We sell parts for model helicopters, cars and small robots. Our builders need a fast digital servo with a metal case, in the mini size, for tail and steering linkages.

1. Volume is 3,000 a year. We have a precision machine shop with milling, turning, gear cutting and grinding. Regular suppliers cover casting, moulding in plastic, rubber and metal, sheet work, heat treatment, coating and electronics.
2. At 7.4 V it stalls at 0.32 N m and turns 60 degrees in 0.05 s unloaded. It holds 0.08 N m for long periods.
3. The shaft end takes a 32 N side pull.
4. Pulses of 900 to 2,100 microseconds command 60 degrees each way. The shaft can't pass 75 degrees either way.
5. Lost motion at the shaft is at most 0.5 degrees.
6. The shaft takes standard arms: 25-tooth spline, 5.9 mm across, with an M3 centre screw.
7. It drops into a 34.5 x 15.5 mm opening, with a relief 8 wide and 3 deep for the lead at one end. Rubber bushes of 4.5 mm stand in pairs 7.5 apart, 23.2 from the opening's middle at the lead end and 19.8 at the other. The shaft stands on the centre line, 7 to 9 mm from the middle toward the lead.
8. It is at most 54 mm long, 20 mm deep below its mounting ears and 16 mm high above their underside.
9. Mass is at most 40 g.
10. It draws at most 3 A. The lead is at least 180 mm long and ends in a keyed three-way servo plug for 0.64 mm pins at 2.54 mm pitch.
11. It works in dust and vibration, but dry. A jammed linkage must not burn it out.
12. The case carries our grey and red in a finish that doesn't chip.
13. A builder can replace a stripped gear with a screwdriver, without soldering.

**Design reasoning**

**Speed and torque fix the ratio**

Sixty degrees in 0.05 s is 200 rpm. The opening is 15.5 mm wide, so the motor can be about 12 mm across. A bought motor of 12 x 13 mm turns at about 31,000 rpm against the drag of a gear train, and gives about 4.0 mN m at stall behind the lead and bridge. Speed allows a ratio of at most 31,000 / 200 = 155. Torque at 66% efficiency needs at least 0.32 / (0.004 x 0.66) = 121. I choose 153.4, near the top, because efficiency is the least certain number. Stall is then 0.40 N m at 66%, and 0.32 N m is still reached at 52%. The pieces must carry 0.40.

The motor is coreless. Its 0.8 g rotor, taken at 4.7 mm radius, has an inertia of 1.8e-8 kg m2. Its run-up has a time constant of about 14 ms. A solid iron rotor 10 mm across and 7 mm long has three times that inertia and a time constant of about 44 ms, nearly the whole move.

**A train folded into 15 mm**

Three meshes would each need about 5.35 to 1. At module 0.4, an 11-tooth last pinion would then need a 59-tooth wheel, 23.6 mm across, which is wider than the case. Four meshes fit: 8:37, 10:38 and 12:36 at module 0.3, then 11:32 at module 0.4. The largest wheel is 13.15 mm across.

Set out in a line, their centres add up to 29.75 mm before any wheel radius, too long for a 34 mm case. So the train doubles back. The first and third gears share a centre pin, and the second turns on a rear pin almost above the motor. From rear pin to output shaft is then 15.8 mm, and the shaft stands 7.85 mm from the middle.

The motor stands upright under the gears. Lying across the case, its 13 mm length would not enter the 12.6 mm bay. The rear pin needs a footing where the motor pinion comes up, so it stands on a hood over that pinion. The second wheel is a bell that covers the hood.

**Teeth that carry the stall**

At 0.32 N m the last mesh carries 0.32 / 0.0064 = 50 N at the pitch circle. Over 2.7 mm of face that gives about 1,130 MPa on the flanks, and about 1,260 at 0.40 N m. Soft steel would dent. The second and third pinions and the third wheel are case-hardened 16MnCr5, at 56 to 60 HRC. The first gear and the second wheel are 42CrMo4, and the motor pinion is stainless 303. All are hobbed. The pinions have fewer than 17 teeth, so their profiles are shifted outward to limit undercut. Bending at the tooth roots is still to be worked out.

Each compound gear is a pinion pressed into a wheel. The pinion's own teeth, shortened, fit a broached hole, so teeth carry the torque and friction need not.

The output gear is stainless 420. Its 25-tooth spline corresponds to module 0.24, finer than our 0.3 hob, so the gear is metal injection moulded. The moulding also sets the stop lug, sensor socket and passing flat at fixed angles to the spline. The wheel teeth, thread and bearing seats are cut afterwards.

**Holding the shaft**

Two ball bearings carry the output: 6 x 10 x 2.5 in the top case, and 4 x 7 x 2 inside the wheel on a post. Putting the lower one inside the wheel saves height. Their middles are 5.6 mm apart, and the shaft end is another 5.6 mm up. A 32 N side pull therefore loads them with 64 and 32 N. With the tooth force at 0.40 N m added the worst is about 71 N above and 92 N below. A raised boss leaves 0.75 mm of metal above the upper bearing's seat, where the flat top would leave 0.35.

The three compound gears turn on hardened 1.494 mm pins. Bronze bushes hold three of the four pin ends; the rear pin's foot is pressed straight into the hood.

**Stopping at the end**

A lug under the output wheel meets a block on the deck at 65 degrees, 5 beyond the commanded travel. At 0.40 N m the force is 0.40 / 0.00463 = 86 N on 2.1 mm2, or 41 MPa. There is no buffer, so the controller has to brake before the stop.

**A case in three slices**

The middle case has a deck, with motor, sensor and board below it and gears above. A top case and a bottom cover close it, so all gears but the motor pinion can be reached without touching the wiring. All three are milled from 6061-T6 and anodised. That takes the dyed finish, and 3,000 a year suits milling. The case weighs about 15 g; in zinc it would be about 37 g, which would break the mass limit.

Five grooves, 1 mm wide and 0.4 deep, add roughly a third to the middle case's side area for cooling. They cut across the corners where the screws stand, so threads hold only in a 3 mm band at each end. The M1.6 screws engage 2.0 mm above and 2.2 mm below.

The ears are 1.8 mm thick and of unequal length, following the hole rows. A 32 N sideways pull, 13.9 mm above their underside, puts about 30 N on each bush: 32 x 13.9 / 7.5 / 2. With a 6.2 mm lever to the root, that is about 46 MPa.

**Sensing, wiring and heat**

A bought 5 kilohm potentiometer under the deck reads the shaft through the hollow post. A moulded acetal coupling grips both sides with small ribs, so the sensor link has no play. The sensor sits 25 degrees off its middle. It must cover 65 + 25 = 90 degrees to one side and has 110.

The board lies beside the motor. A thermal pad leads the bridge's heat into the bottom cover. The flat lead, about 200 mm long, leaves through a silicone grommet squeezed between middle case and cover. The potentiometer's wires have a hairpin of slack, so the board can come out. The motor's two wires end in 0.5 mm pins, which push from below into two sockets on the board; soldered there, they would keep a builder from changing the motor and its pinion. The sockets stand 2.2 mm above the board, in free space beside the motor. Each wire is about 8 mm long and the wrong socket is 10 mm from its tag, so the two can't be crossed. But the motor also fits turned half round, and would then drive the shaft away from its command. A red mark printed on the board's underside therefore shows the red wire's socket, which that wire reaches only with the motor the right way round. No wire crosses the moving joint.

At stall the winding takes 1.97² x 3.6 = 14 W. With 0.8 g of copper it warms by about 45 K a second. The firmware must open the bridge after 1 s of stall, for 20 s or until the command turns back.

**Putting it together, and getting back in**

Bush and pins go into the middle case first, then sensor, motor, board and grommet from below. From above follow the first gear, the second, the output gear at mid-travel and the third. The third wheel would foul the output gear's collar, so a flat on the collar lets it pass with 0.15 mm to spare. The stop block then guides the top case before the pins meet their bushes. To change any gear but the motor pinion, the builder takes off the arm and four screws. For the motor pinion he also lifts out the third and second gears, takes off the bottom cover and the motor's two screws, and draws the motor out below, with its pins.

**Check against the brief**

- Stall torque 0.32 N m: met by calculation down to 52% efficiency; to be tested.
- Speed: missed. Only once the motor is up to speed does it reach 202 rpm or 0.0495 s, 1% inside the limit on an estimated drag. From rest the run-up adds about 14 ms, so a single 60 degree move misses it. A lower ratio alone can't cure it: 60 degrees in the 36 ms left means 278 rpm and 112 to 1, and torque needs 121. A stronger motor of this size must be found, within 3 A, and the ratio lowered with it; its winding will heat faster in a stall, so the firmware's 1 s must be shortened to suit.
- Lasting 0.08 N m: about 0.4 A and 0.5 W in the winding; to be tested for heat.
- Side pull: not shown yet. The 71 and 92 N have to be compared with the bearings' static load ratings, then confirmed by test.
- Travel: met, 60 degrees commanded by 900 to 2,100 microseconds and stopped at 65, where 75 is allowed. The force of a blow at full speed is to be worked out, and repeated blows on the stop are to be tested.
- Lost motion: missed. It is about 0.5 degrees at nominal sizes and an estimated 0.8 with fits in mid-band. The second and third gears need closer fits on their pins, the lower bearing a closer fit on its post, and the last mesh thicker teeth on truer seats. Binding gets likelier, so how much is needed, and whether it reaches 0.5 degrees, has to be worked out and tested.
- Arm: met, with 25 teeth, 5.9 mm across, and an M3 thread.
- Opening, bushes and shaft position: met, with 0.25 mm a side around the case, bush holes 7.5 apart at 23.2 and 19.8, and the shaft at 7.85. The grommet reaches 2.55 mm into the 3 mm relief.
- Size: met, at 48.2 mm long (limit 54), 18.15 deep to the cover's screw heads (20) and 13.9 above (16).
- Mass: 30 g is the specified figure. The pieces add up to an estimated 33 g with steel gears. Both are under 40; to be weighed.
- Current: met at stall, about 2.0 A at 7.4 V against 3 A. Full reverse at top speed could draw about 4 A for a moment, so the firmware first shorts the motor through the bridge for 15 ms. That draws nothing and slows it to about a third, and full reverse then draws (7.4 + 2.4) / 3.76 = 2.6 A; to be tested.
- Lead and plug: met, at about 200 mm against 180, with a keyed three-way plug for 0.64 mm pins at 2.54 mm.
- Dust: spigots and the grommet close the joints, but there is no shaft seal; one must be added to close the 0.2 mm gap round the spline, then tested.
- Vibration: the case screws have a locking patch, and the motor's pins are held by the springs of their sockets; to be tested.
- Jam: rests on firmware alone, with no fuse; to be tested. The firmware must also add up the heat of repeated stalls, since each turn of the command against a jam starts a new second. A resettable fuse on the board must back it up against fire, slow enough for the stall that the firmware allows; it may trip too late to save the winding. Its rating follows from the stall current of the stronger motor, so that has to be found first. It costs a little torque, and tests must show that hard flying in hot weather doesn't trip it, since a helicopter would lose its tail control.
- Colour: met, in grey and red dyed anodising, which grows from the metal and can't chip like paint.
- Gear change: met. The output gear and the three compound gears lift out. The motor pinion is pressed onto the motor, which plugs into the board, so motor and pinion change as one spare.

Other weak spots remain. The hardened pinions and upper bushes need their bores lapped by hand, or some will bind. The potentiometer's track wears, and its life has to be asked of the maker. A freshly charged 8.4 V pack raises stall loads by about an eighth; teeth, bearings and stall time have to be worked out for that too.

The model that follows still lacks the stronger motor with its lower ratio, the closer fits, the shaft seal, the firmware's heat count and the fuse. All five hold up its release: the fuse to prevent a fire, the others to meet your brief.

design.py (build123d, millimetres) builds the pieces and their assembly, and ends with product, the parts list, where each made piece names the folder of its shop programs. Its other words: bodies: what moves as one, the first standing still; joins: how the copies of a body hold; joints: a tree, each at 0 in the pose drawn; couples: gears, screws, belts and cables; cables: drawn only; order: each copy with the way it comes from, and how far; show: about six seconds of the product at work; stands: false if it is held, hung or bolted down; mounted: what a wall, door or bench holds; part_of: the larger machine; yearly: how many are made in a year; spec: the ratings, loads, sizes and flows of such a product; drives: what moves each axis; tools: tool points with their payload; tolerances: datums, sizes and fits that matter, by piece. Part 1 of 2:

FILE: design.py
"""Mini high-voltage coreless servo in a three-part aluminium case."""

import math
from collections import namedtuple

from build123d import *


# The case pieces share the servo's frame: origin in the middle of its underside, x toward the lead, z along the shaft.
UP = (Align.CENTER, Align.CENTER, Align.MIN)
DOWN = (Align.CENTER, Align.CENTER, Align.MAX)

# Case, outside
case_l, case_w, case_h = 34, 15, 28
end_bow, corner_r = 40, 1
cover_h, middle_h = 1.6, 15
seam_z = cover_h + middle_h
top_bevel, cover_bevel = 0.5, 0.4
shaft_x = 7.85
boss_d, boss_h = 12.2, 0.4
shaft_hole_d = 6.3
fin_count, fin_pitch = 5, 2
groove_w, groove_depth = 1, 0.4
groove_corner, groove_blend = 20.1, 1  # the floor cuts each corner along x + y = groove_corner
groove_zs = [cover_h + middle_h / 2 - groove_w / 2 + fin_pitch * (k - (fin_count - 1) / 2) for k in range(fin_count)]
Sheet = namedtuple("Sheet", "length width thickness corner")
label_x, label_size = -7.4, Sheet(7, 11.2, 0.1, 0.5)

# Ears: four open holes for the usual 4.5 rubber servo bushes, 43 x 7.5 apart
ear_z, ear_t = 18.1, 1.8
ear_front, ear_rear = 25.8, -22.4
ear_hole_xs, ear_hole_y = (23.2, -19.8), 3.75
ear_hole_d, ear_slot_w = 4.5, 2.3
root_step_w, root_step_h = 0.7, 0.1
ear_holes = [(x, side * ear_hole_y) for x in ear_hole_xs for side in (1, -1)]

# Screws: M1.6 pan heads with a cross recess
screw_d, screw_pitch, screw_clear_d, screw_tap_d = 1.6, 0.35, 1.7, 1.25
head_d, head_h = 2.8, 0.85
long_screw_l, short_screw_l = 12, 3  # 1.1 to 1.4 diameters in each thread
screw_x, screw_y = 15.2, 6
nook_r, top_nook_depth, cover_nook_depth = 1.5, 1.4, 0.8
case_screws = [(a * screw_x, b * screw_y) for a, b in ((1, 1), (-1, 1), (-1, -1), (1, -1))]

# Gear train, 153.4 to 1: four spur meshes with shifted 20 degree involutes
Gear = namedtuple("Gear", "module teeth shift tip_d thinning")
pressure_angle = 20
fine, coarse = 0.3, 0.4
free, medium, close = 0.025, 0.01, 0.008  # off each gear's teeth: half the backlash of its mesh
motor_pinion, first_wheel = Gear(fine, 8, 0.5, 3.2, free), Gear(fine, 37, -0.5, 11.4, free)
first_pinion, second_wheel = Gear(fine, 10, 0.4, 3.8, medium), Gear(fine, 38, -0.4, 11.75, medium)
second_pinion, third_wheel = Gear(fine, 12, 0.6, 4.5, close), Gear(fine, 36, -0.6, 11, close)
third_pinion, output_wheel = Gear(coarse, 11, 0.5, 5.55, close), Gear(coarse, 32, -0.5, 13.15, close)
seat_zone, motor_seat_zone = 0.02, 0.05  # true position of the train's seats, and of the motor's, which is bored from the other side
serration_press = 0.02  # over the tips of a pinion's stub teeth in its wheel; the flanks fit line to line
soft_stub_band, hard_stub_band, serration_band = "js7", [-0.011, 0.011], "JS7"
root_fillet = 0.4  # in modules: how high the hob's fillet rises from the root


def pitch_d(gear):
    return gear.module * gear.teeth


def root_d(gear):
    return gear.module * (gear.teeth - 2.5 + 2 * gear.shift)


def crest_d(pinion):
    return root_d(pinion) + 2 * root_fillet * pinion.module


centre_x = shaft_x - (pitch_d(third_pinion) + pitch_d(output_wheel)) / 2
rear_x = centre_x - (pitch_d(second_pinion) + pitch_d(third_wheel)) / 2
motor_x = centre_x - (pitch_d(motor_pinion) + pitch_d(first_wheel)) / 2

# Widths and heights in the train; wheels that overlap stay 0.15 apart at the ends of their float
end_play, gear_gap, lead_in, seat_lead_in = 0.05, 0.2, 0.15, 0.3
deck_z, well_z, flange_t = 17.2, 16.5, 0.3
motor_pinion_z, motor_pinion_l, motor_pinion_bore = 16.6, 1.6, 0.985
first_z, first_wheel_w, first_pinion_l = well_z + flange_t + end_play, 1, 2.85
second_z, second_wheel_w, second_wheel_h = 18.2, 1.2, 4.4
bell_d, bell_room_d, bell_web = 7.4, 5.8, 1.5
second_stub_l, second_pinion_l = 1.7, 3.6
second_pinion_z = second_z + second_wheel_h - second_stub_l
third_z, third_wheel_w, third_pinion_l = first_z + first_pinion_l + end_play, 1.5, 4.75
train_top_z = third_z + third_pinion_l

# Gear pins and their bushes. Each pin's foot is pressed into a 1.5 hole; gears and upper bushes slip over the rest
pin_bore, pin_play, pin_press = 1.5, 0.006, 0.015
pin_d, pin_foot_d = pin_bore - pin_play, pin_bore + pin_press
hard_bore_band = [-0.009, 0.008]  # as hardened; lapping brings it to H7
first_bore = 1.52  # the fastest gear runs freer on the pin that it shares with the third
centre_pin_l, centre_foot_l, rear_pin_l, rear_foot_l = 11, 1.2, 7.3, 1.55
bush_d, bush_press, bush_l, flange_d = 2.5, 0.02, 1.1, 3.1
lower_bush_depth, upper_bush_depth = 1.2, 1.6

# End stop: a lug under the output wheel meets the face of a block on the deck, which is also the top case's pilot
travel, stop_angle = 60, 65
lug_inner_r, lug_outer_r, lug_h = 3.9, 5.5, 1.8
stop_face, stop_back, stop_hub_r, stop_blend, stop_z = 0.8, 2.6, 2.5, 2.1, 19.5  # face and back from the shaft's axis

# Output bearings: bore, outside, width, inner ring's outside, outer ring's inside
Bearing = namedtuple("Bearing", "bore outside width inner outer")
upper_bearing, lower_bearing = Bearing(6, 10, 2.5, 7.1, 8.9), Bearing(4, 7, 2, 4.8, 6.2)
collar_z, lower_bearing_z = 25.1, 19.8
upper_bearing_z = collar_z + end_play
# Each is lightly pressed in by its outer ring (M7, K6) and slips over its shaft (g6, g7), so no fitting force passes the balls;
# the collar and the foot of the post keep the two from walking out
upper_press, lower_press, ring_slip = 0.008, 0.004, 0.004
anodise_growth = 0.008  # on a diameter; the aluminium seats are cut with room for it
upper_seat_d, journal_d = upper_bearing.outside - upper_press + anodise_growth, upper_bearing.bore - ring_slip
recess_d, post_seat_d = lower_bearing.outside - lower_press, lower_bearing.bore - ring_slip - anodise_growth
upper_seat_band, recess_band, post_seat_band = "JS7", [-0.003, 0.006], "h7"  # as cut

# Output gear; its end is the standard 25T servo spline with an M3 thread
spline_teeth, spline_d, spline_root_d, spline_land, spline_root_land = 25, 5.9, 5.3, 0.16, 0.1
spline_z, shaft_top_z = 27.8, 32
spline_bevel_w, spline_bevel_h = 0.35, 0.6
horn_thread_d, horn_pitch, horn_thread_l, horn_tap_d, horn_hole_l, horn_sink_d = 3, 0.5, 4.5, 2.5, 6, 3.6
output_z, output_wheel_w = 20, 2.7
neck_d, collar_d, collar_h, ring_relief = 5.8, 6.8, 0.35, 0.2
passing_flat = spline_d / 2  # from the axis, on collar and journal: at mid-travel the third wheel drops past it
coupling_d, coupling_flats, coupling_h = 3.8, 3, 2.2  # its socket
coupling_press, coupling_play = 0.04, 0.1  # on its round ends; on its flats and in its slot
rib_r, rib_pitch, rib_lead_in = 0.2, 0.9, 0.4
socket_crush, shaft_crush = 0.1, 0.04  # a side: the outer ribs for good, the inner ones lightly
coupling_z = lower_bearing_z + lower_bearing.width + ring_relief

# Top case, inside
gearbox_l, gearbox_w = 31.6, 13.4
wheel_roof_z = output_z + output_wheel_w + gear_gap
rib_z = train_top_z + 2 * end_play + flange_t
rib_w, roof_z, roof_end_x, roof_corner_r = 4, 27, 1.8, 1.6
upper_seat_z = upper_bearing_z + upper_bearing.width

# Middle case, inside
spigot_play = 0.03
bay_l, bay_w, bay_corner, bay_r = 31.4, 12.6, 19, 2.1
ledge_z, ledge_corner = 4.2, 18.2
ring_wall, horn_gap, motor_play, motor_lead_in = 0.8, 10.4, 0.03, 0.25
bay_roof_z, pot_seat_z, pot_bar_w = 15.6, 14.4, 4.4
well_d = 11.8
hood_d, hood_room_d, hood_room_z = 5.4, 3.6, 18.5
hood_z, rear_pin_z = second_pinion_z - end_play, 19
post_d, post_hole_d = 4.7, 2.4
head_pocket_d, head_pocket_depth = 3, 1

# Bottom cover, inside
cover_floor_z, lip_h, lip_w, lip_play = 0.8, 0.6, 0.7, 0.05

# Motor
motor_d, motor_l, motor_z = 12, 13, 15
motor_cap_d, motor_cap_h, motor_boss_d, motor_boss_h = 11, 1, 3.5, 0.6
motor_seat_d = motor_d + motor_play
motor_shaft_d, motor_shaft_l = 1, motor_pinion_z + motor_pinion_l - motor_z
motor_screw_y, motor_thread_l = 4.25, 3
motor_tag_y, motor_tag_h = 3.2, 0.8

# Potentiometer; the controller is taught the neutral, pot_turn off its middle
pot_d, pot_h, pot_plate_t, pot_ear_w, pot_screw_r, pot_turn = 9, 3.4, 1, 3.2, 6, 25
pot_bush_d, pot_bush_h = 3, 1.5
pot_shaft_d, pot_flats, pot_shaft_top_z = 2, 1.2, 24
pot_tag_r, pot_tag_pitch = 4.9, 1.5
pot_screws = [(shaft_x + s * pot_screw_r * math.cos(math.radians(pot_turn)), s * pot_screw_r * math.sin(math.radians(pot_turn))) for s in (1, -1)]

# Lead, grommet and plug
wire_d, lead_z = 1, 2.4
grommet_w, grommet_h, grommet_flange_t, grommet_blend = 6, 3, 1.1, 0.25
grommet_root, grommet_tip, grommet_taper_l = (5.6, 2.5), (4.4, 2.1), 1.7
notch_w, notch_h, grommet_inner_t = 4.8, 2.2, 0.8
notch_z = lead_z - notch_h / 2
grommet_neck_h = notch_h + 0.3  # the cover squeezes the neck's walls by a fifth onto the lead
plug_l, plug_w, plug_t, plug_key, plug_pitch = 14, 7.9, 2.6, 0.7, 2.54  # JR servo plug, for 0.64 square pins
plug_grip_l, plug_grip_t = 5, 3
socket_l, socket_w, socket_z = 11, 1.7, 1.2
plug_edge, plug_heading, plug_roll = (57.5, -4.8, 0), 24, -25
motor_wire_d, motor_wire_z, pot_wire_d, solder_t = 0.7, 1.5, 0.6, 0.05
hairpin_x, hairpin_r = 10.3, 2  # slack in the potentiometer's wires
lead_loop = [((6.3, -0.2, 37.5), (0.1, 1, 0)), ((9.7, -1.1, 35.7), (0.1, 1, -0.1)), ((13, -2.6, 30.2), (-0.1, 1, -0.1)), ((15.8, -2.5, 24.3), (0.2, 1, 0)),
             ((20.7, -2, 17.8), (0.4, 1, 0.3)), ((27.2, -2, 11.7), (0.2, 1, 0.1)), ((35.7, -3.5, 7.6), (0.2, 1, 0.1)), ((43.7, -6, 6.9), (0.4, 1, 0.2)),
             ((52.3, -11, 9.2), (0.5, 1, 0.4)), ((55.8, -16, 15.9), (0.3, 1, 0.6)), ((52, -24, 25), (0.2, 1, 0.7)), ((38, -29, 33), (0, 1, 0.5)),
             ((24, -31, 33.4), (0, 1, 0.5)), ((16, -28, 29.8), (0, 1, 0.5)), ((13.2, -22, 22.5), (0, 1, 0.4)), ((16, -15, 11.4), (0, 1, 0.3)),
             ((25, -12, 2.4), (0, 1, 0.1)), ((34, -11.5, 1.5), (-0.1, 1, -0.1)), ((42, -9.5, 1.6), (-0.2, 1, -0.6)), ((51, -8.4, 1.6), (-0.1, 1, -0.7))]

# Board and what lies against it
board_t, board_play, board_rear_x, board_front_x = 0.8, 0.15, -1.3, 14.7
board_z = ledge_z - board_t
lead_pads = [(13.5, wire_d), (12.2, 0), (13.5, -wire_d)]  # ground, supply, signal
motor_pads = [(0.4, y) for y in (motor_tag_y, -motor_tag_y)]
pot_pads = [(x, 5) for x in (7.9, 6.4, 4.9)]  # 3.3 V, wiper, ground
lead_hole_d, motor_hole_d, pot_hole_d = 0.7, 1, 0.5
motor_pin_d, motor_pin_l, motor_socket_d, motor_socket_h = 0.5, 2.4, 1.5, 2.2  # the motor's wires plug in from below
pad_x, pad_size = 4.3, Sheet(6, 10, 2.5, 1)
foam_size, film_size = Sheet(6, 6, 6.5, 1), Sheet(13, 11, 0.2, 3)


# ---------------------------------------------------------------- outlines

def plan(front=case_l / 2, rear=-case_l / 2, width=case_w, bow=end_bow, corner=corner_r):
    """Straight sides between two bowed ends."""
    with BuildSketch() as sketch:
        Rectangle(2 * bow, width)
        for centre in (front - bow, rear + bow):
            with Locations((centre, 0)):
                Circle(bow, mode=Mode.INTERSECT)
        if corner:
            fillet([v for v in sketch.vertices() if abs(v.Y) > width / 4], corner)
    return sketch.sketch


def root_step_plan():
    return plan(case_l / 2 + root_step_w, -case_l / 2 - root_step_w, bow=end_bow + root_step_w, corner=0)


def nooks():
    """The four corner pockets that the screw heads lie in."""
    with BuildSketch() as sketch:
        with GridLocations(2 * (screw_x + nook_r), 2 * (screw_y + nook_r), 2, 2):
            RectangleRounded(4 * nook_r, 4 * nook_r, nook_r)
    return sketch.sketch


def groove_floor():
    inner = plan(case_l / 2 - groove_depth, groove_depth - case_l / 2, case_w - 2 * groove_depth, end_bow - groove_depth, 0)
    with BuildSketch() as sketch:
        add(inner)
        RegularPolygon(groove_corner, 4, mode=Mode.INTERSECT)
        fillet([v for v in sketch.vertices() if abs(v.Y) > 1], groove_blend)
    return sketch.sketch


def gearbox_plan(inset=0):
    with BuildSketch() as sketch:
        SlotOverall(gearbox_l - 2 * inset, gearbox_w - 2 * inset)
    return sketch.sketch


def upper_room_plan():
    """Room for the third wheel and the second pinion."""
    with BuildSketch() as sketch:
        with Locations(((rear_x + centre_x) / 2, 0)):
            SlotCenterToCenter(centre_x - rear_x, gearbox_w)
    return sketch.sketch


def roof_pocket_plan():
    """Lightens the roof round the rib that carries the two bushes."""
    with BuildSketch() as sketch:
        with Locations((roof_end_x, 0)):
            SlotCenterToCenter(2 * (roof_end_x - rear_x), gearbox_w)
            SlotCenterToCenter(2 * (roof_end_x - rear_x), rib_w, mode=Mode.SUBTRACT)
            Rectangle(case_l, case_w, align=(Align.MIN, Align.CENTER), mode=Mode.SUBTRACT)
        fillet(sketch.vertices().group_by(Axis.X)[-1], roof_corner_r)
    return sketch.sketch


def stop_block_plan():
    """Across the deck from wall to wall of the gear room, round the foot of the post."""
    with BuildSketch() as sketch:
        with Locations((shaft_x + stop_face, 0)):
            Rectangle(stop_face + stop_back, gearbox_w - 2 * spigot_play, align=(Align.MAX, Align.CENTER))
        with Locations((shaft_x, 0)):
            Circle(stop_hub_r)
        fillet([v for v in sketch.vertices() if 0.1 < abs(v.Y) < stop_hub_r], stop_blend)
    return sketch.sketch


def stop_lug_plan():
    """At the stop angle, one flank lies flat on the face of the stop block."""
    with BuildSketch() as sketch:
        Circle(lug_outer_r)
        Circle(lug_inner_r, mode=Mode.SUBTRACT)
        for turn in (stop_angle, -stop_angle):
            with Locations(Rot(0, 0, turn) * Pos(stop_face, 0)):
                Rectangle(case_l, case_l, align=(Align.MIN, Align.CENTER), mode=Mode.INTERSECT)
    return sketch.sketch


def passing_flat_plan():
    with BuildSketch() as sketch:
        with Locations((-passing_flat, 0)):
            Rectangle(collar_d, collar_d, align=(Align.MAX, Align.CENTER))
    return sketch.sketch


def bay_plan(inset=0, corner=bay_corner, width=bay_w):
    """The middle case's opening; its corners are cut back to leave metal for the screws."""
    with BuildSketch() as sketch:
        Rectangle(bay_l - 2 * inset, width - 2 * inset)
        RegularPolygon(corner - inset * math.sqrt(2), 4, mode=Mode.INTERSECT)
        fillet(sketch.vertices(), bay_r - inset)
    return sketch.sketch


def sensor_bay_plan():
    """Above the board; the motor's ring and the two front corners stand out as its ledges."""
    opening = bay_plan(corner=ledge_corner)
    with BuildSketch() as sketch:
        add(opening)
        with Locations((motor_x, 0)):
            Rectangle(case_l, case_w, align=(Align.MAX, Align.CENTER), mode=Mode.SUBTRACT)
            Circle(motor_d / 2 + ring_wall, mode=Mode.SUBTRACT)
        fillet(sketch.vertices().group_by(Axis.X)[0], bay_r)
    return sketch.sketch


def rear_bay_plan():
    """Lightens the case behind the motor, and leaves two horns that hold it."""
    opening = bay_plan(width=horn_gap)
    with BuildSketch() as sketch:
        add(opening)
        with Locations((motor_x, 0)):
            Rectangle(case_l, case_w, align=(Align.MIN, Align.CENTER), mode=Mode.SUBTRACT)
    return sketch.sketch


def deck_pockets_plan():
    """Thins the deck on both sides of the bar that the potentiometer sits on, clear of the centre pin's seat."""
    bay = sensor_bay_plan()
    with BuildSketch() as sketch:
        add(bay)
        with Locations((shaft_x, 0)):
            Rectangle(case_l, pot_bar_w, rotation=pot_turn, mode=Mode.SUBTRACT)
        with Locations((centre_x, 0)):
            Circle(bush_d / 2 + ring_wall, mode=Mode.SUBTRACT)
        offset(amount=-1.6)
        offset(amount=1.6)
    return sketch.sketch


def lip_gap_plan():
    """Room in the cover for the grommet's inner flange."""
    with BuildSketch() as sketch:
        with Locations((bay_l / 2, 0)):
            RectangleRounded(5, grommet_w + 2, 1.3, align=(Align.MAX, Align.CENTER))
    return sketch.sketch


def double_d(d, flats):
    with BuildSketch() as sketch:
        Circle(d / 2)
        Rectangle(d + 1, flats, mode=Mode.INTERSECT)
    return sketch.sketch


def polar(radius, degrees):
    return radius * math.cos(math.radians(degrees)), radius * math.sin(math.radians(degrees))


def tooth_gaps(gear):
    """The gaps between involute teeth, with a tooth on +x."""
    alpha = math.radians(pressure_angle)
    base, root, tip = pitch_d(gear) / 2 * math.cos(alpha), root_d(gear) / 2, gear.tip_d / 2 + 0.02
    thickness = gear.module * (math.pi / 2 + 2 * gear.shift * math.tan(alpha)) - gear.thinning

    def half_gap(r):
        roll = math.acos(min(1, base / r))
        return 180 / gear.teeth - math.degrees(thickness / pitch_d(gear) + math.tan(alpha) - alpha - math.tan(roll) + roll)

    foot = max(base, root)
    radii = [foot + (tip - foot) * (k / 4) ** 2 for k in range(5)]
    with BuildSketch() as gap:
        with BuildLine():
            for side in (1, -1):
                Spline([polar(r, side * half_gap(r)) for r in radii])
                Line(polar(tip, side * half_gap(tip)), (tip + gear.module, 0))
                if root < foot:
                    Line(polar(root, side * half_gap(root)), polar(foot, side * half_gap(foot)))
            ThreePointArc(polar(root, -half_gap(root)), (root, 0), polar(root, half_gap(root)))
        make_face()
    with BuildSketch() as sketch:
        with PolarLocations(0, gear.teeth, start_angle=180 / gear.teeth):
            add(gap.sketch)
    return sketch.sketch


def serration(pinion):
    """The broached hole of a wheel: its pinion's teeth, shortened to their pitch circle. Its crests stand clear of the pinion's root fillets."""
    gaps = tooth_gaps(pinion)
    with BuildSketch() as sketch:
        Circle((pitch_d(pinion) - serration_press) / 2)
        add(gaps, mode=Mode.SUBTRACT)
        Circle(crest_d(pinion) / 2)
    return sketch.sketch


def spline_gaps():
    step, tip, root = 360 / spline_teeth, spline_d / 2, spline_root_d / 2
    top, floor = step / 2 - math.degrees(spline_land / spline_d), math.degrees(spline_root_land / spline_root_d)
    with BuildSketch() as sketch:
        with PolarLocations(0, spline_teeth, start_angle=step / 2):
            Polygon(polar(root, floor), polar(root, -floor), polar(tip, -top), (tip + 0.3, 0), polar(tip, top), align=None)
    return sketch.sketch


def section(points):
    """Half the section of a round piece, from (radius, z) corners."""
    with BuildSketch(Plane.XZ) as sketch:
        with BuildLine():
            Polyline(points, close=True)
        make_face()
    return sketch.sketch


def level(z):
    return Plane.XY.offset(z)


def circle_edge(part, d, z):
    return [e for e in part.edges().filter_by(GeomType.CIRCLE) if abs(2 * e.radius - d) < 1e-3 and abs(e.arc_center.Z - z) < 1e-3]


# ---------------------------------------------------------------- case

def make_top_case():
    with BuildPart() as case:
        extrude(level(seam_z) * plan(), case_h - seam_z)
        chamfer(case.edges().group_by(Axis.Z)[-1], top_bevel)
        with Locations((shaft_x, 0, case_h)):
            Cone(boss_d / 2, boss_d / 2 - boss_h, boss_h, align=UP)
        # Ears
        extrude(level(ear_z) * plan(ear_front, ear_rear), ear_t)
        extrude(level(ear_z + ear_t) * root_step_plan(), root_step_h)
        with BuildSketch(level(ear_z)):
            for x, y in ear_holes:
                with Locations((x, y)):
                    Circle(ear_hole_d / 2)
                    Rectangle(ear_hole_d, ear_slot_w, align=(Align.MIN if x > 0 else Align.MAX, Align.CENTER))
        extrude(amount=ear_t + root_step_h, mode=Mode.SUBTRACT)
        # Screws
        extrude(level(case_h) * nooks(), -top_nook_depth, mode=Mode.SUBTRACT)
        with Locations(*case_screws):
            Cylinder(screw_clear_d / 2, case_h, align=UP, mode=Mode.SUBTRACT)
        # Gear room with a lead-in at its mouth
        for room, z in ((gearbox_plan(), wheel_roof_z), (upper_room_plan(), rib_z), (roof_pocket_plan(), roof_z)):
            extrude(level(seam_z) * room, z - seam_z, dir=(0, 0, 1), mode=Mode.SUBTRACT)
        chamfer(case.faces().sort_by(Axis.Z)[0].inner_wires().sort_by(SortBy.LENGTH)[-1].edges(), seat_lead_in)
        # Bearing seat with a relief over the inner ring, and the bush seats
        with Locations((shaft_x, 0)):
            Cylinder(upper_seat_d / 2, upper_seat_z, align=UP, mode=Mode.SUBTRACT)
            Cylinder(upper_bearing.outer / 2, upper_seat_z + ring_relief, align=UP, mode=Mode.SUBTRACT)
            Hole(shaft_hole_d / 2)
        with Locations((shaft_x, 0, wheel_roof_z)):
            Cone(upper_seat_d / 2 + seat_lead_in, upper_seat_d / 2, seat_lead_in, align=UP, mode=Mode.SUBTRACT)
        with Locations((centre_x, 0), (rear_x, 0)):
            Cylinder(bush_d / 2, rib_z + upper_bush_depth, align=UP, mode=Mode.SUBTRACT)
        chamfer(circle_edge(case.part, bush_d, rib_z), lead_in)
    return case.part


def make_middle_case():
    with BuildPart() as case:
        extrude(level(cover_h) * plan(), middle_h)
        # Cooling grooves
        floor = groove_floor()
        with BuildSketch(*map(level, groove_zs)):
            Rectangle(case_l + 2, case_w + 2)
            add(floor, mode=Mode.SUBTRACT)
        extrude(amount=groove_w, mode=Mode.SUBTRACT)
        # The deck is the top case's spigot; on it the stop block and the hood for the rear pin
        extrude(level(seam_z) * gearbox_plan(spigot_play), deck_z - seam_z)
        extrude(level(deck_z) * stop_block_plan(), stop_z - deck_z, dir=(0, 0, 1))
        ends = case.edges().group_by(Axis.Z)[-1].group_by(Axis.Y)
        chamfer(ends[0] + ends[-1], seat_lead_in)
        with Locations((rear_x, 0, deck_z)):
            Cylinder(hood_d / 2, hood_z - deck_z, align=UP)
        with Locations((centre_x, 0, well_z)):
            Cylinder(well_d / 2, hood_z - well_z, align=UP, mode=Mode.SUBTRACT)
            Cylinder(bush_d / 2, lower_bush_depth, align=DOWN, mode=Mode.SUBTRACT)
        with Locations((rear_x, 0, rear_pin_z)):
            Cylinder(pin_bore / 2, hood_z - rear_pin_z, align=UP, mode=Mode.SUBTRACT)
        chamfer(circle_edge(case.part, bush_d, well_z), lead_in)
        chamfer(circle_edge(case.part, pin_bore, hood_z), seat_lead_in)
        # Post for the lower bearing
        with Locations((shaft_x, 0, stop_z)):
            Cylinder(post_d / 2, lower_bearing_z - stop_z, align=UP)
            Cylinder(post_seat_d / 2, lower_bearing_z + lower_bearing.width - stop_z, align=UP)
        chamfer(case.edges().group_by(Axis.Z)[-1], seat_lead_in)
        # Bays for board, sensor and motor
        for bay, z in ((bay_plan(), ledge_z), (sensor_bay_plan(), pot_seat_z), (deck_pockets_plan(), bay_roof_z), (rear_bay_plan(), motor_z)):
            extrude(level(cover_h) * bay, z - cover_h, dir=(0, 0, 1), mode=Mode.SUBTRACT)
        with Locations((motor_x, 0)):
            Cylinder(motor_seat_d / 2, motor_z, align=UP, mode=Mode.SUBTRACT)
            Cylinder(hood_room_d / 2, hood_room_z, align=UP, mode=Mode.SUBTRACT)
        with Locations((motor_x, 0, ledge_z)):
            Cone(motor_seat_d / 2 + motor_lead_in, motor_seat_d / 2, motor_lead_in, align=UP, mode=Mode.SUBTRACT)
        with Locations((motor_x, motor_screw_y, deck_z), (motor_x, -motor_screw_y, deck_z)):
            CounterBoreHole(screw_clear_d / 2, head_pocket_d / 2, head_pocket_depth, deck_z - motor_z)
        with Locations((shaft_x, 0)):
            Cylinder(pot_bush_d / 2, pot_seat_z + pot_bush_h + gear_gap, align=UP, mode=Mode.SUBTRACT)
            Hole(post_hole_d / 2)
        with Locations(*pot_screws):
            Hole(screw_d / 2)
        # Notch for the grommet
        with Locations((case_l / 2 - 1, 0, notch_z)):
            Box(3, notch_w, notch_h, align=UP, mode=Mode.SUBTRACT)
        # The case screws hold in the two end bands
        for z0, z1 in ((cover_h, groove_zs[0] + groove_w / 2), (groove_zs[-1] + groove_w / 2, seam_z)):
            with Locations(*[(x, y, z0) for x, y in case_screws]):
                Cylinder(screw_d / 2, z1 - z0, align=UP, mode=Mode.SUBTRACT)
    return case.part


def make_bottom_cover():
    with BuildPart() as cover:
        extrude(plan(), cover_h)
        chamfer(cover.edges().group_by(Axis.Z)[0], cover_bevel)
        extrude(nooks(), cover_nook_depth, mode=Mode.SUBTRACT)
        with Locations(*case_screws):
            Hole(screw_clear_d / 2)
        # Locating lip, open at the grommet
        extrude(level(cover_h) * bay_plan(lip_play), lip_h)
        chamfer(cover.edges().group_by(Axis.Z)[-1], gear_gap)
        extrude(level(cover_floor_z) * bay_plan(lip_play + lip_w), cover_h + lip_h, mode=Mode.SUBTRACT)
        with Locations((bay_l / 2, 0, notch_z)):
            Box(4, notch_w, notch_h, align=UP, mode=Mode.SUBTRACT)
        extrude(level(notch_z) * lip_gap_plan(), notch_h, mode=Mode.SUBTRACT)
    return cover.part


# ---------------------------------------------------------------- gear train

def output_outline():
    """Half section of the output gear, from the mouth of its thread outward, down and into the bearing recess."""
    top, seat, recess = shaft_top_z - output_z, collar_z - output_z, lower_bearing_z + lower_bearing.width - output_z
    tip, bore, spline = output_wheel.tip_d / 2, recess_d / 2, spline_z - output_z
    return [(0, top), (spline_d / 2 - spline_bevel_w, top), (spline_d / 2, top - spline_bevel_h), (spline_d / 2, spline),
            (journal_d / 2, spline - gear_gap), (journal_d / 2, seat), (collar_d / 2, seat), (collar_d / 2, seat - collar_h),
            (neck_d / 2, seat - collar_h), (neck_d / 2, output_wheel_w), (tip, output_wheel_w), (tip, 0),
            (bore + seat_lead_in, 0), (bore, seat_lead_in), (bore, recess), (lower_bearing.outer / 2, recess),
            (lower_bearing.outer / 2, recess + ring_relief), (0, recess + ring_relief)]


def make_output_gear():
    # Moulded in stainless steel with spline, lug and socket, since no hob, broach or die of the shop forms the spline on a bar
    top = shaft_top_z - output_z
    with BuildPart() as gear:
        revolve(section(output_outline()), Axis.Z)
        extrude(tooth_gaps(output_wheel), output_wheel_w, dir=(0, 0, 1), mode=Mode.SUBTRACT)
        extrude(level(top) * spline_gaps(), shaft_top_z - spline_z, dir=(0, 0, -1), mode=Mode.SUBTRACT)
        with Locations((0, 0, top)):
            CounterSinkHole(horn_thread_d / 2, horn_sink_d / 2, horn_thread_l, 90)
            Hole(horn_tap_d / 2, horn_hole_l)
        # Socket for the coupling, stop lug and passing flat
        extrude(level(coupling_z - output_z) * double_d(coupling_d, coupling_flats), coupling_h, mode=Mode.SUBTRACT)
        extrude(stop_lug_plan(), lug_h, dir=(0, 0, -1))
        extrude(level(output_wheel_w) * passing_flat_plan(), top, mode=Mode.SUBTRACT)
    return gear.part


def coupling_slot():
    """The room for the potentiometer's shaft: a funnel that turns its flats into line, then four tapered ribs that grip them."""
    d, flats = pot_shaft_d + coupling_play, pot_flats + coupling_play
    mouth, throat = double_d(d + 2 * seat_lead_in, flats + 2 * seat_lead_in), double_d(d, flats)
    with BuildPart() as slot:
        loft([mouth, level(seat_lead_in) * throat])
        extrude(level(seat_lead_in) * throat, coupling_h - seat_lead_in)
        with Locations((0, 0, seat_lead_in)), GridLocations(rib_pitch, pot_flats + 2 * (rib_r - shaft_crush), 2, 2):
            Cone(rib_r / 2, rib_r, rib_lead_in, align=UP, mode=Mode.SUBTRACT)
            with Locations((0, 0, rib_lead_in)):
                Cylinder(rib_r, coupling_h, align=UP, mode=Mode.SUBTRACT)
    return slot.part


def make_coupling():
    """Ribs outside and inside take up the moulding's scatter, so that the sensor has no backlash."""
    with BuildPart() as coupling:
        extrude(double_d(coupling_d + coupling_press, coupling_flats - coupling_play), coupling_h)
        chamfer(coupling.edges().group_by(Axis.Z)[-1].filter_by(GeomType.CIRCLE), gear_gap)
        with GridLocations(rib_pitch, coupling_flats - 2 * (rib_r - socket_crush), 2, 2):
            Cylinder(rib_r, coupling_h - rib_lead_in, align=UP)
            with Locations((0, 0, coupling_h - rib_lead_in)):
                Cone(rib_r, rib_r / 5, rib_lead_in, align=UP)
        add(coupling_slot(), mode=Mode.SUBTRACT)
    return coupling.part


def pinion(gear, length, stub_l, bore=pin_bore, mouth_z=0):
    """Teeth from end to end; from z = 0 to stub_l they are turned down to go into the wheel. The end at mouth_z meets the pin first."""
    stub, tip = pitch_d(gear) / 2, gear.tip_d / 2
    with BuildPart() as part:
        revolve(section([(bore / 2, 0), (stub - lead_in, 0), (stub, lead_in), (stub, stub_l), (tip, stub_l),
                         (tip, length - lead_in), (tip - lead_in, length), (bore / 2, length)]), Axis.Z)
        chamfer(circle_edge(part.part, bore, mouth_z), seat_lead_in)
        extrude(tooth_gaps(gear), length, dir=(0, 0, 1), mode=Mode.SUBTRACT)
    return part.part


def wheel(gear, width, its_pinion):
    with BuildPart() as part:
        Cylinder(gear.tip_d / 2, width, align=UP)
        extrude(tooth_gaps(gear), width, dir=(0, 0, 1), mode=Mode.SUBTRACT)
        extrude(serration(its_pinion), width, dir=(0, 0, 1), mode=Mode.SUBTRACT)
    return part.part


def make_motor_pinion():
    with BuildPart() as part:
        Cylinder(motor_pinion.tip_d / 2, motor_pinion_l, align=UP)
        extrude(tooth_gaps(motor_pinion), motor_pinion_l, dir=(0, 0, 1), mode=Mode.SUBTRACT)
        Hole(motor_pinion_bore / 2)
        chamfer(circle_edge(part.part, motor_pinion_bore, 0), seat_lead_in)
    return part.part


def make_first_pinion():
    return pinion(first_pinion, first_pinion_l, first_wheel_w, first_bore)


def make_first_wheel():
    return wheel(first_wheel, first_wheel_w, first_pinion)


def make_second_pinion():
    return pinion(second_pinion, second_pinion_l, second_stub_l)


def make_second_wheel():
    """A bell that covers the hood, with its teeth on the rim."""
    with BuildPart() as part:
        Cylinder(second_wheel.tip_d / 2, second_wheel_w, align=UP)
        extrude(tooth_gaps(second_wheel), second_wheel_w, dir=(0, 0, 1), mode=Mode.SUBTRACT)
        Cylinder(bell_d / 2, second_wheel_h, align=UP)
        Cylinder(bell_room_d / 2, second_wheel_h - bell_web, align=UP, mode=Mode.SUBTRACT)
        extrude(serration(second_pinion), second_wheel_h, dir=(0, 0, 1), mode=Mode.SUBTRACT)
    return part.part


def make_third_pinion():
    return pinion(third_pinion, third_pinion_l, third_wheel_w, mouth_z=third_pinion_l)


def make_third_wheel():
    return wheel(third_wheel, third_wheel_w, third_pinion)


def pin_outline(length, foot_l):
    """From the foot, which is pressed in, up to the tapered top."""
    foot, r = pin_foot_d / 2, pin_d / 2
    return [(foot - lead_in, 0), (foot, lead_in), (foot, foot_l), (r, foot_l + lead_in), (r, length - seat_lead_in), (r - seat_lead_in, length)]


def gear_pin(length, foot_l):
    with BuildPart() as pin:
        revolve(section([(0, 0), *pin_outline(length, foot_l), (0, length)]), Axis.Z)
    return pin.part


def make_centre_pin():
    return gear_pin(centre_pin_l, centre_foot_l)


def make_rear_pin():
    return gear_pin(rear_pin_l, rear_foot_l)


def make_pin_bush():
    """z = 0 is the underside of the flange."""
    bore, seat = pin_bore / 2, (bush_d + bush_press) / 2
    with BuildPart() as bush:
        revolve(section([(bore, -bush_l), (seat - lead_in, -bush_l), (seat, lead_in - bush_l), (seat, 0), (flange_d / 2, 0),
                         (flange_d / 2, flange_t), (bore + seat_lead_in, flange_t), (bore, flange_t - seat_lead_in)]), Axis.Z)
    return bush.part


# ---------------------------------------------------------------- board, die-cut pieces, grommet

def board_plan():
    opening = bay_plan(board_play)
    with BuildSketch() as sketch:
        add(opening)
        with Locations((board_rear_x, 0)):
            Rectangle(board_front_x - board_rear_x, case_w, align=(Align.MIN, Align.CENTER), mode=Mode.INTERSECT)
        fillet(sketch.vertices().group_by(Axis.X)[0], 0.5)
    return sketch.sketch


def make_control_board():
    with BuildPart() as board:
        extrude(board_plan(), board_t)
        for pads, d in ((lead_pads, lead_hole_d), (motor_pads, motor_hole_d), (pot_pads, pot_hole_d)):
            with Locations(*pads):
                Hole(d / 2)
    return board.part


def cut_sheet(length, width, thickness, corner):
    with BuildPart() as sheet:
        with BuildSketch():
            RectangleRounded(length, width, corner)
        extrude(amount=thickness)
    return sheet.part


def make_label():
    return cut_sheet(*label_size)


def make_thermal_pad():
    return cut_sheet(*pad_size)


def make_foam_block():
    return cut_sheet(*foam_size)


def make_motor_film():
    return cut_sheet(*film_size)


def lead_window():
    with BuildSketch() as sketch:
        SlotOverall(3 * wire_d, wire_d)
    return sketch.sketch


def make_grommet():
    """The lead runs along z; z = 0 is the outside of the case wall."""
    wall = (case_l - bay_l) / 2
    with BuildPart() as grommet:
        with BuildSketch():
            RectangleRounded(grommet_w, grommet_h, 0.3)
        extrude(amount=grommet_flange_t)
        fillet(grommet.edges().group_by(Axis.Z)[0], grommet_blend)
        for z, size in ((grommet_flange_t, grommet_root), (grommet_flange_t + grommet_taper_l, grommet_tip)):
            with BuildSketch(level(z)):
                RectangleRounded(*size, 0.3)
        loft()
        # Neck and inner flange
        Box(notch_w, grommet_neck_h, wall, align=DOWN)
        with Locations((0, 0, -wall)):
            Box(grommet_w, grommet_neck_h, grommet_inner_t, align=DOWN)
        extrude(lead_window(), 2 * grommet_w, both=True, mode=Mode.SUBTRACT)
    return grommet.part


# ---------------------------------------------------------------- bought parts

def screw(length):
    with BuildPart() as part:
        Cylinder(head_d / 2, head_h, align=UP)
        fillet(part.edges().group_by(Axis.Z)[-1], 0.4)
        Cylinder(screw_d / 2, length, align=DOWN)
        chamfer(part.edges().group_by(Axis.Z)[0], 0.2)
        with BuildSketch(Plane.XZ, Plane.YZ):
            Polygon((-0.85, head_h), (-0.3, 0.1), (0.3, 0.1), (0.85, head_h), align=None)
        extrude(amount=0.2, both=True, mode=Mode.SUBTRACT)
    return part.part


def make_long_screw():
    return screw(long_screw_l)


def make_short_screw():
    return screw(short_screw_l)


def inner_ring(bearing):
    with BuildPart() as ring:
        Cylinder(bearing.inner / 2, bearing.width, align=UP)
        Hole(bearing.bore / 2)
    return ring.part


def outer_ring(bearing):
    """With the room of its balls and cage, which lies back from both faces."""
    with BuildPart() as ring:
        Cylinder(bearing.outside / 2, bearing.width, align=UP)
        chamfer(ring.edges().filter_by(GeomType.CIRCLE), 0.1)
        Hole(bearing.inner / 2 + 0.03)
        with Locations((0, 0, 0), (0, 0, bearing.width)):
            Cylinder(bearing.outer / 2, 0.4, mode=Mode.SUBTRACT)
    return ring.part


def make_upper_inner_ring():
    return inner_ring(upper_bearing)


def make_upper_outer_ring():
    return outer_ring(upper_bearing)


def make_lower_inner_ring():
    return inner_ring(lower_bearing)


def make_lower_outer_ring():
    return outer_ring(lower_bearing)


def make_motor_stator():
    """Can, fixed magnet and brush cap; z = 0 is the mounting face."""
    with BuildPart() as stator:
        Cylinder(motor_d / 2, motor_l - motor_cap_h, align=DOWN)
        chamfer(stator.edges().group_by(Axis.Z)[-1], 0.3)
        Cylinder(motor_cap_d / 2, motor_l, align=DOWN)
        Cylinder(motor_boss_d / 2, motor_boss_h, align=UP)
        # The gap that the winding turns in, and the bore of the shaft, which is open at the rear
        revolve(section([(0, -motor_l), (0.52, -motor_l), (0.52, -12.4), (1.2, -12.4), (1.2, -11.6), (5.2, -11.6), (5.2, -3.4), (4.2, -3.4), (4.2, -10.4), (0.52, -10.4),
                         (0.52, motor_boss_h), (0, motor_boss_h)]), Axis.Z, mode=Mode.SUBTRACT)
        with Locations((0, motor_screw_y), (0, -motor_screw_y)):
            Cylinder(screw_d / 2, motor_thread_l, align=DOWN, mode=Mode.SUBTRACT)
        with Locations((0, motor_tag_y, -motor_l), (0, -motor_tag_y, -motor_l)):
            Box(0.3, 1.2, motor_tag_h, align=DOWN)
    return stator.part


def make_motor_rotor():
    """Shaft, commutator and hollow winding."""
    shaft = motor_shaft_d / 2
    with BuildPart() as rotor:
        revolve(section([(0, -motor_l), (shaft, -motor_l), (shaft, -12.3), (1, -12.3), (1, -11.3), (5, -11.3), (5, -3.7), (4.4, -3.7), (4.4, -10.7), (shaft, -10.7),
                         (shaft, motor_shaft_l - 0.1), (shaft - 0.1, motor_shaft_l), (0, motor_shaft_l)]), Axis.Z)
    return rotor.part


def make_potentiometer():
    """z = 0 is the mounting face."""
    with BuildPart() as pot:
        Cylinder(pot_d / 2, pot_h, align=DOWN)
        with BuildSketch():
            SlotCenterToCenter(2 * pot_screw_r, pot_ear_w)
            with Locations((pot_screw_r, 0), (-pot_screw_r, 0)):
                Circle(screw_clear_d / 2, mode=Mode.SUBTRACT)
        extrude(amount=-pot_plate_t)
        Cylinder(pot_bush_d / 2 - 0.01, pot_bush_h, align=UP)
        chamfer(pot.edges().group_by(Axis.Z)[-1], gear_gap)
        with Locations((0, 0, pot_bush_h)):
            Cylinder(pot_shaft_d / 2 + 0.02, pot_bush_h + 2.5, align=DOWN, mode=Mode.SUBTRACT)
        with Locations(*[(k * pot_tag_pitch, pot_tag_r - 0.5, -pot_h) for k in (-1, 0, 1)]):
            Box(0.8, 1.6, 0.3, align=UP)
    return pot.part


def make_potentiometer_shaft():
    with BuildPart() as shaft:
        with Locations((0, 0, -2.45)):
            Cylinder(pot_shaft_d / 2, coupling_z - gear_gap - pot_seat_z + 2.45, align=UP)
        extrude(double_d(pot_shaft_d, pot_flats), pot_shaft_top_z - pot_seat_z)
        chamfer(shaft.edges().group_by(Axis.Z)[-1], seat_lead_in)
    return shaft.part


def make_plug_housing():
    """Lies flat; the wires enter at x = 0 and the pins at x = plug_l."""
    with BuildPart() as plug:
        Box(plug_l, plug_w, plug_t, align=(Align.MIN, Align.CENTER, Align.MIN))
        chamfer(plug.edges().filter_by(Axis.X).group_by(Axis.Z)[-1], plug_key)
        Box(plug_grip_l, plug_w, plug_grip_t, align=(Align.MIN, Align.CENTER, Align.MIN))
        with BuildSketch(Plane.YZ):
            with Locations(*[(k * plug_pitch, socket_z) for k in (-1, 0, 1)]):
                Rectangle(socket_w, socket_w)
        extrude(amount=plug_l - 1, mode=Mode.SUBTRACT)
        with Locations(*[(plug_l, k * plug_pitch, socket_z) for k in (-1, 0, 1)]):
            Box(4, 1, 1, mode=Mode.SUBTRACT)
        # Windows of the latches
        with Locations(*[(plug_l - 5, k * plug_pitch, 0) for k in (-1, 0, 1)]):
            Box(2.5, 1.3, 1, mode=Mode.SUBTRACT)
    return plug.part


def make_plug_socket():
    with BuildPart() as socket:
        with BuildSketch(Plane.YZ):
            Rectangle(socket_w, socket_w)
            Rectangle(wire_d + 0.1, wire_d + 0.1, mode=Mode.SUBTRACT)
        extrude(amount=socket_l)
    return socket.part


def make_motor_socket():
    """z = 0 is the board's upper face; the pin enters from below."""
    with BuildPart() as socket:
        Cylinder(motor_socket_d / 2, motor_socket_h, align=UP)
        Cylinder((motor_hole_d + pin_press) / 2, board_t, align=DOWN)
        Hole((motor_pin_d - pin_press) / 2)
    return socket.part


def make_motor_plug():
    """The pin at the end of a motor wire; z = 0 is the board's underside."""
    with BuildPart() as plug:
        Cylinder(motor_pin_d / 2, motor_pin_l, align=UP)
        chamfer(plug.edges().group_by(Axis.Z)[-1], 0.1)
    return plug.part


# ---------------------------------------------------------------- places

lean = math.degrees(math.atan2(-ear_rear - case_l / 2, ear_z - cover_bevel))
tipped = Rot(0, lean - 90, 0)
servo = Pos(0, 0, -(tipped * Pos(ear_rear, 0, ear_z)).position.Z) * tipped
OVER = Rot(180, 0, 0)


def at(x, y, z):
    return [round(v, 4) for v in (servo * Pos(x, y, z)).position]


def way(x, y, z):
    return [round(v, 6) for v in (tipped * Pos(x, y, z)).position]


def on_axis(x, z, turn=0):
    return servo * Pos(x, 0, z) * Rot(0, 0, turn)


def meshed(small, large, large_turn, toward):
    """The turn of a pinion whose teeth lie in the gaps of a wheel; it stands at the angle toward, seen from the wheel."""
    return (toward + 180 + 180 / small.teeth - (large_turn - toward) * large.teeth / small.teeth) % (360 / small.teeth)

third_turn = meshed(third_pinion, output_wheel, 0, 180)
second_turn = meshed(second_pinion, third_wheel, third_turn, 180)
first_turn = meshed(first_pinion, second_wheel, second_turn, 0)
motor_turn = meshed(motor_pinion, first_wheel, first_turn, 180)
pot_place = on_axis(shaft_x, pot_seat_z, pot_turn)
plug_place = Pos(*plug_edge) * Rot(0, 0, plug_heading) * Rot(plug_roll, 0, 0) * Pos(0, -plug_w / 2, 0)

if __name__ == "__main__":
    long_screw, short_screw, pin_bush, plug_socket = make_long_screw(), make_short_screw(), make_pin_bush(), make_plug_socket()
    motor_socket, motor_plug = make_motor_socket(), make_motor_plug()
    assembly = Compound(children=[
        servo * make_middle_case(),  # Middle case-1
        servo * make_top_case(),  # Top case-1
        servo * make_bottom_cover(),  # Bottom cover-1
        on_axis(label_x, case_h) * make_label(),  # Label-1
        on_axis(shaft_x, output_z) * make_output_gear(),  # Output gear-1
        on_axis(shaft_x, coupling_z) * make_coupling(),  # Coupling-1
        on_axis(centre_x, train_top_z, third_turn) * OVER * make_third_pinion(),  # Third pinion-1
        on_axis(centre_x, train_top_z, third_turn) * OVER * make_third_wheel(),  # Third wheel-1
        on_axis(rear_x, second_pinion_z, second_turn) * make_second_pinion(),  # Second pinion-1
        on_axis(rear_x, second_z, second_turn) * make_second_wheel(),  # Second wheel-1
        on_axis(centre_x, first_z, first_turn) * make_first_pinion(),  # First pinion-1
        on_axis(centre_x, first_z, first_turn) * make_first_wheel(),  # First wheel-1
        on_axis(motor_x, motor_pinion_z, motor_turn) * make_motor_pinion(),  # Motor pinion-1
        on_axis(centre_x, well_z - lower_bush_depth) * make_centre_pin(),  # Centre pin-1
        on_axis(rear_x, rear_pin_z) * make_rear_pin(),  # Rear pin-1
        on_axis(centre_x, well_z) * pin_bush,  # Pin bush-1
        *[on_axis(x, rib_z) * OVER * pin_bush for x in (centre_x, rear_x)],  # Pin bush
        on_axis(shaft_x, upper_bearing_z) * make_upper_inner_ring(),  # Upper inner ring-1
        on_axis(shaft_x, upper_bearing_z) * make_upper_outer_ring(),  # Upper outer ring-1
        on_axis(shaft_x, lower_bearing_z) * make_lower_inner_ring(),  # Lower inner ring-1
        on_axis(shaft_x, lower_bearing_z) * make_lower_outer_ring(),  # Lower outer ring-1
        on_axis(motor_x, motor_z) * make_motor_stator(),  # Motor stator-1
        on_axis(motor_x, motor_z) * make_motor_rotor(),  # Motor rotor-1
        pot_place * make_potentiometer(),  # Potentiometer-1
        on_axis(shaft_x, pot_seat_z) * make_potentiometer_shaft(),  # Potentiometer shaft-1
        on_axis(0, board_z) * make_control_board(),  # Control board-1
        *[servo * Pos(x, y, ledge_z) * motor_socket for x, y in motor_pads],  # Motor socket
        *[servo * Pos(x, y, board_z) * motor_plug for x, y in motor_pads],  # Motor plug
        on_axis(shaft_x, pot_seat_z - pot_h - foam_size.thickness) * make_foam_block(),  # Foam block-1
        on_axis(pad_x, cover_floor_z) * make_thermal_pad(),  # Thermal pad-1
        on_axis(motor_x, cover_floor_z) * make_motor_film(),  # Motor film-1
        servo * Plane.YZ.shift_origin((0, 0, lead_z)).offset(case_l / 2).location * make_grommet(),  # Grommet-1
        *[servo * Pos(x, y, case_h - top_nook_depth) * long_screw for x, y in case_screws],  # Long screw
        *[servo * Pos(x, y, cover_nook_depth) * OVER * short_screw for x, y in case_screws],  # Short screw
        *[servo * Pos(motor_x, y, deck_z - head_pocket_depth) * short_screw for y in (motor_screw_y, -motor_screw_y)],  # Short screw
        *[servo * Pos(x, y, pot_seat_z - pot_plate_t) * OVER * short_screw for x, y in pot_screws],  # Short screw
        plug_place * make_plug_housing(),  # Plug housing-1
        *[plug_place * Pos(plug_l - 1 - socket_l, k * plug_pitch, socket_z) * plug_socket for k in (1, 0, -1)],  # Plug socket
    ])


def made(name, material, finish, **more):
    return {name: {"folder": name.lower().replace(" ", "_"), "material": material, "finish": finish, **more}}


def thread(male, d, pitch, start, end):
    return {"male": male, "d": d, "pitch": pitch, "from": list(start), "to": list(end)}


def bought_screw(length, grams):
    return {"bought": f"precision pan head screw JCIS 10-70 type 3 M1.6 x {length}, cross recess, with locking patch",
            "material": "bolt steel 23MnB4", "finish": "blackened steel", "grams": grams, "threads": [thread(True, screw_d, screw_pitch, (0, 0, 0), (0, 0, -length))]}


def placed(x, z, d, zone=seat_zone, **more):
    return {"at": [x, 0, z], "d": d, "position": zone, **more}


def sized(z, d, band):
    return {"features": [{"at": [0, 0, z], "d": d, "size": band}]}


def concentric(bore, outside, z, bands=(None, None)):
    """A seat that runs true to the bore inside it."""
    return {"datums": [[bore / 2, 0, z]], "features": [placed(0, z, d, size=band) if band else placed(0, z, d) for d, band in zip((bore, outside), bands)]}


def hinge(name, moves, x, z, **more):
    return {"name": name, "type": "hinge", "on": "case", "moves": moves, "at": at(x, 0, z), "axis": way(0, 0, 1), **more}


def mesh(follows, drive, small, large, between):
    return {"follows": follows, "drive": drive, "ratio": -large.teeth / small.teeth, "between": between}


def put(*copies, side=1, travel=20):
    """Along the shaft: from above (1) or from below (-1)."""
    return {"put": list(copies), "from": way(0, 0, side), "travel": travel}


def copies(name, first, last):
    return [f"{name}-{k}" for k in range(first, last + 1)]


def wire(d, colour, points):
    return {"d": d, "finish": f"{colour} plastic", "through": [["case", [round(v, 3) for v in p], [round(v, 4) for v in heading]] for p, heading in points]}


def under_board(pad, d, x, z):
    """The end of a wire that runs level at z as far as x, and from there rises in one arc to its pad."""
    top = board_z - d / 2 - solder_t
    slope = 2 * math.atan((top - z) / (pad[0] - x))
    return at(*pad, top), way(math.cos(slope), 0, math.sin(slope))


def lead_core(k, colour):
    """From its pad under the board through the grommet and round the loop into its socket."""
    side, y = 1 - k, lead_pads[k][1]
    mouth, tip = (bay_l - wire_d) / 2, (case_l - wire_d) / 2 + grommet_flange_t + grommet_taper_l
    socket = [(plug_place * Pos(x, side * plug_pitch, socket_z)).position for x in (0, plug_l - socket_l + 1)]
    middle = [Vector(at(tip, 0, lead_z)), *(Vector(p) for p, _ in lead_loop), (plug_place * Pos(0, 0, socket_z)).position]
    points = [under_board(lead_pads[k], wire_d, mouth, lead_z), *[(at(x, y, lead_z), way(1, 0, 0)) for x in (mouth, tip)]]
    for before, here, after, (_, across) in zip(middle, middle[1:], middle[2:], lead_loop):
        heading = ((here - before).normalized() + (after - here).normalized()).normalized()
        across = (Vector(across) - heading * heading.dot(Vector(across))).normalized()
        points.append((here + across * side * wire_d, heading))
    return wire(wire_d, colour, points + [(p, (socket[1] - socket[0]).normalized()) for p in socket])


def motor_wire(k, colour):
    tag, rim = motor_x + 0.15, motor_x + motor_cap_d / 2 - 1.5
    run = [(at(x, motor_pads[k][1], motor_wire_z), way(1, 0, 0)) for x in (tag, rim)]
    return wire(motor_wire_d, colour, [*run, under_board(motor_pads[k], motor_wire_d, rim, motor_wire_z)])


def pot_wire(k, colour):
    """From its tag round a hairpin, which lets the board come out of the case, and down to its pad."""
    x, y, z = (Pos(shaft_x, 0, pot_seat_z) * Rot(0, 0, pot_turn) * Pos((1 - k) * pot_tag_pitch, pot_tag_r + 0.1, -pot_h - pot_wire_d / 2)).position
    low, ahead, back, down = z - 2 * hairpin_r, way(1, 0, 0), way(-1, 0, 0), way(0, 0, -1)
    return wire(pot_wire_d, colour, [(at(x, y, z), ahead), (at(hairpin_x, y, z), ahead), (at(hairpin_x + hairpin_r, y, z - hairpin_r), down),
                                     (at(hairpin_x, y, low), back), (at(pot_pads[k][0] + hairpin_r, y, low), back), (at(*pot_pads[k], ledge_z), down)])


GREY, RED = "#66737d anodised aluminium", "#f0204c anodised aluminium"
HARD = "case-hardening steel 16MnCr5"  # the two slow meshes, at 56 to 60 HRC; the output gear has 48
TOUGH = "alloy steel 42CrMo4"  # the fast meshes, as sold at 30 HRC
MOTOR = "coreless DC motor 12 x 13 with open rear shaft end, 7.4 V, 3.6 ohm, 33000 rpm, 4.2 mN m and 2.05 A at stall"
POT = "servo potentiometer 9 mm, 5k linear over 220 degrees"
UPPER, LOWER = "ball bearing MR106 6 x 10 x 2.5", "ball bearing MR74 4 x 7 x 2"
PLUG = "JR servo plug, 3-way 2.54 mm, keyed, with crimp sockets 3 A"
MOTOR_PLUG = "bottom-entry board socket for a round 0.5 pin, with its pin, 3 A"
on_seam = [0, (case_w + gearbox_w) / 4, seam_z]

product = {
    "name": "Mini high-voltage coreless servo",
    "yearly": 3000,
    "pieces": {
        **made("Top case", "aluminium 6061-T6", GREY),
        **made("Middle case", "aluminium 6061-T6", RED, threads=[
            *[thread(False, screw_d, screw_pitch, (x, y, seam_z), (x, y, groove_zs[-1] + groove_w)) for x, y in case_screws],
            *[thread(False, screw_d, screw_pitch, (x, y, cover_h), (x, y, groove_zs[0])) for x, y in case_screws],
            *[thread(False, screw_d, screw_pitch, (x, y, pot_seat_z), (x, y, well_z)) for x, y in pot_screws]]),
        **made("Bottom cover", "aluminium 6061-T6", GREY),
        **made("Label", "PET", "#2c8a48 plastic"),
        **made("Output gear", "stainless steel 420", "stainless steel"),
        **made("Coupling", "acetal (POM)", "white plastic"),
        **made("Third pinion", HARD, "steel"),
        **made("Third wheel", HARD, "steel"),
        **made("Second pinion", HARD, "steel"),
        **made("Second wheel", TOUGH, "steel"),
        **made("First pinion", TOUGH, "steel"),
        **made("First wheel", TOUGH, "steel"),
        **made("Motor pinion", "stainless steel 303", "stainless steel"),
        **made("Centre pin", "stainless steel 420", "stainless steel"),
        **made("Rear pin", "stainless steel 420", "stainless steel"),
        **made("Pin bush", "phosphor bronze", "bronze"),
        **made("Control board", "FR4", "green plastic"),
        **made("Foam block", "foam", "black foam"),
        **made("Thermal pad", "silicone", "#8fa6d6 rubber"),  # a soft, ceramic-filled grade
        **made("Motor film", "PET", "clear"),
        **made("Grommet", "silicone", "black rubber"),
        "Upper inner ring": {"bought": UPPER, "material": "bearing steel 100Cr6", "finish": "steel", "grams": 0.2},
        "Upper outer ring": {"bought": UPPER, "material": "bearing steel 100Cr6", "finish": "steel", "grams": 0.4},
        "Lower inner ring": {"bought": LOWER, "material": "bearing steel 100Cr6", "finish": "steel", "grams": 0.08},
        "Lower outer ring": {"bought": LOWER, "material": "bearing steel 100Cr6", "finish": "steel", "grams": 0.16},
        "Motor stator": {"bought": MOTOR, "material": "steel", "finish": "nickel", "grams": 5.4,
                         "threads": [thread(False, screw_d, screw_pitch, (0, y, 0), (0, y, -motor_thread_l)) for y in (motor_screw_y, -motor_screw_y)]},
        "Motor rotor": {"bought": MOTOR, "material": "copper", "finish": "copper", "grams": 0.8},
        "Motor socket": {"bought": MOTOR_PLUG, "material": "brass C360", "finish": "gold", "grams": 0.034},
        "Motor plug": {"bought": MOTOR_PLUG, "material": "brass C360", "finish": "gold", "grams": 0.004},
        "Potentiometer": {"bought": POT, "material": "PBT-GF30", "finish": "black plastic", "grams": 0.5},
        "Potentiometer shaft": {"bought": POT, "material": "brass C360", "finish": "brass", "grams": 0.25},
        "Long screw": bought_screw(long_screw_l, 0.2),
        "Short screw": bought_screw(short_screw_l, 0.07),
        "Plug housing": {"bought": PLUG, "material": "PA6", "finish": "black plastic", "grams": 0.2},
        "Plug socket": {"bought": PLUG, "material": "phosphor bronze", "finish": "gold", "grams": 0.06},
    },
    "bodies": {
        "case": ["Middle case-1"],
        "output": ["Output gear-1", "Coupling-1", "Upper inner ring-1", "Lower outer ring-1", "Potentiometer shaft-1"],
        "third gear": ["Third pinion-1", "Third wheel-1"],
        "second gear": ["Second pinion-1", "Second wheel-1"],
        "first gear": ["First pinion-1", "First wheel-1"],
        "rotor": ["Motor rotor-1", "Motor pinion-1"],
    },
    "joins": [
        ["Pin bush-1", "Middle case-1", "press"], ["Pin bush-2", "Top case-1", "press"], ["Pin bush-3", "Top case-1", "press"],
        ["Centre pin-1", "Pin bush-1", "press"], ["Rear pin-1", "Middle case-1", "press"],
        ["Upper outer ring-1", "Top case-1", "press"], ["Lower outer ring-1", "Output gear-1", "press"],
        ["Motor pinion-1", "Motor rotor-1", "press"],
        *[[f"Motor socket-{k}", "Control board-1", "press"] for k in (1, 2)],  # then soldered
        *[[f"Motor plug-{k}", f"Motor socket-{k}", "press"] for k in (1, 2)],
        *[[f"{stage} pinion-1", f"{stage} wheel-1", "press"] for stage in ("First", "Second", "Third")],
        ["Coupling-1", "Output gear-1", "press"], ["Potentiometer shaft-1", "Coupling-1", "press"],
        ["Label-1", "Top case-1", "glue"], ["Foam block-1", "Potentiometer-1", "glue"], ["Motor film-1", "Bottom cover-1", "glue"],
        ["Thermal pad-1", "Bottom cover-1", "glue"],  # self-adhesive on that side
    ],
    "joints": [
        hinge("output", "output", shaft_x, upper_bearing_z, range=[-travel, travel]),
        hinge("third", "third gear", centre_x, third_z + third_pinion_l / 2),
        hinge("second", "second gear", rear_x, second_pinion_z + second_pinion_l / 2),
        hinge("first", "first gear", centre_x, first_z + first_pinion_l / 2),
        hinge("motor", "rotor", motor_x, motor_z),
    ],
    "couples": [
        mesh("third", "output", third_pinion, output_wheel, ["Third pinion-1", "Output gear-1"]),
        mesh("second", "third", second_pinion, third_wheel, ["Second pinion-1", "Third wheel-1"]),
        mesh("first", "second", first_pinion, second_wheel, ["First pinion-1", "Second wheel-1"]),
        mesh("motor", "first", motor_pinion, first_wheel, ["Motor pinion-1", "First wheel-1"]),
    ],
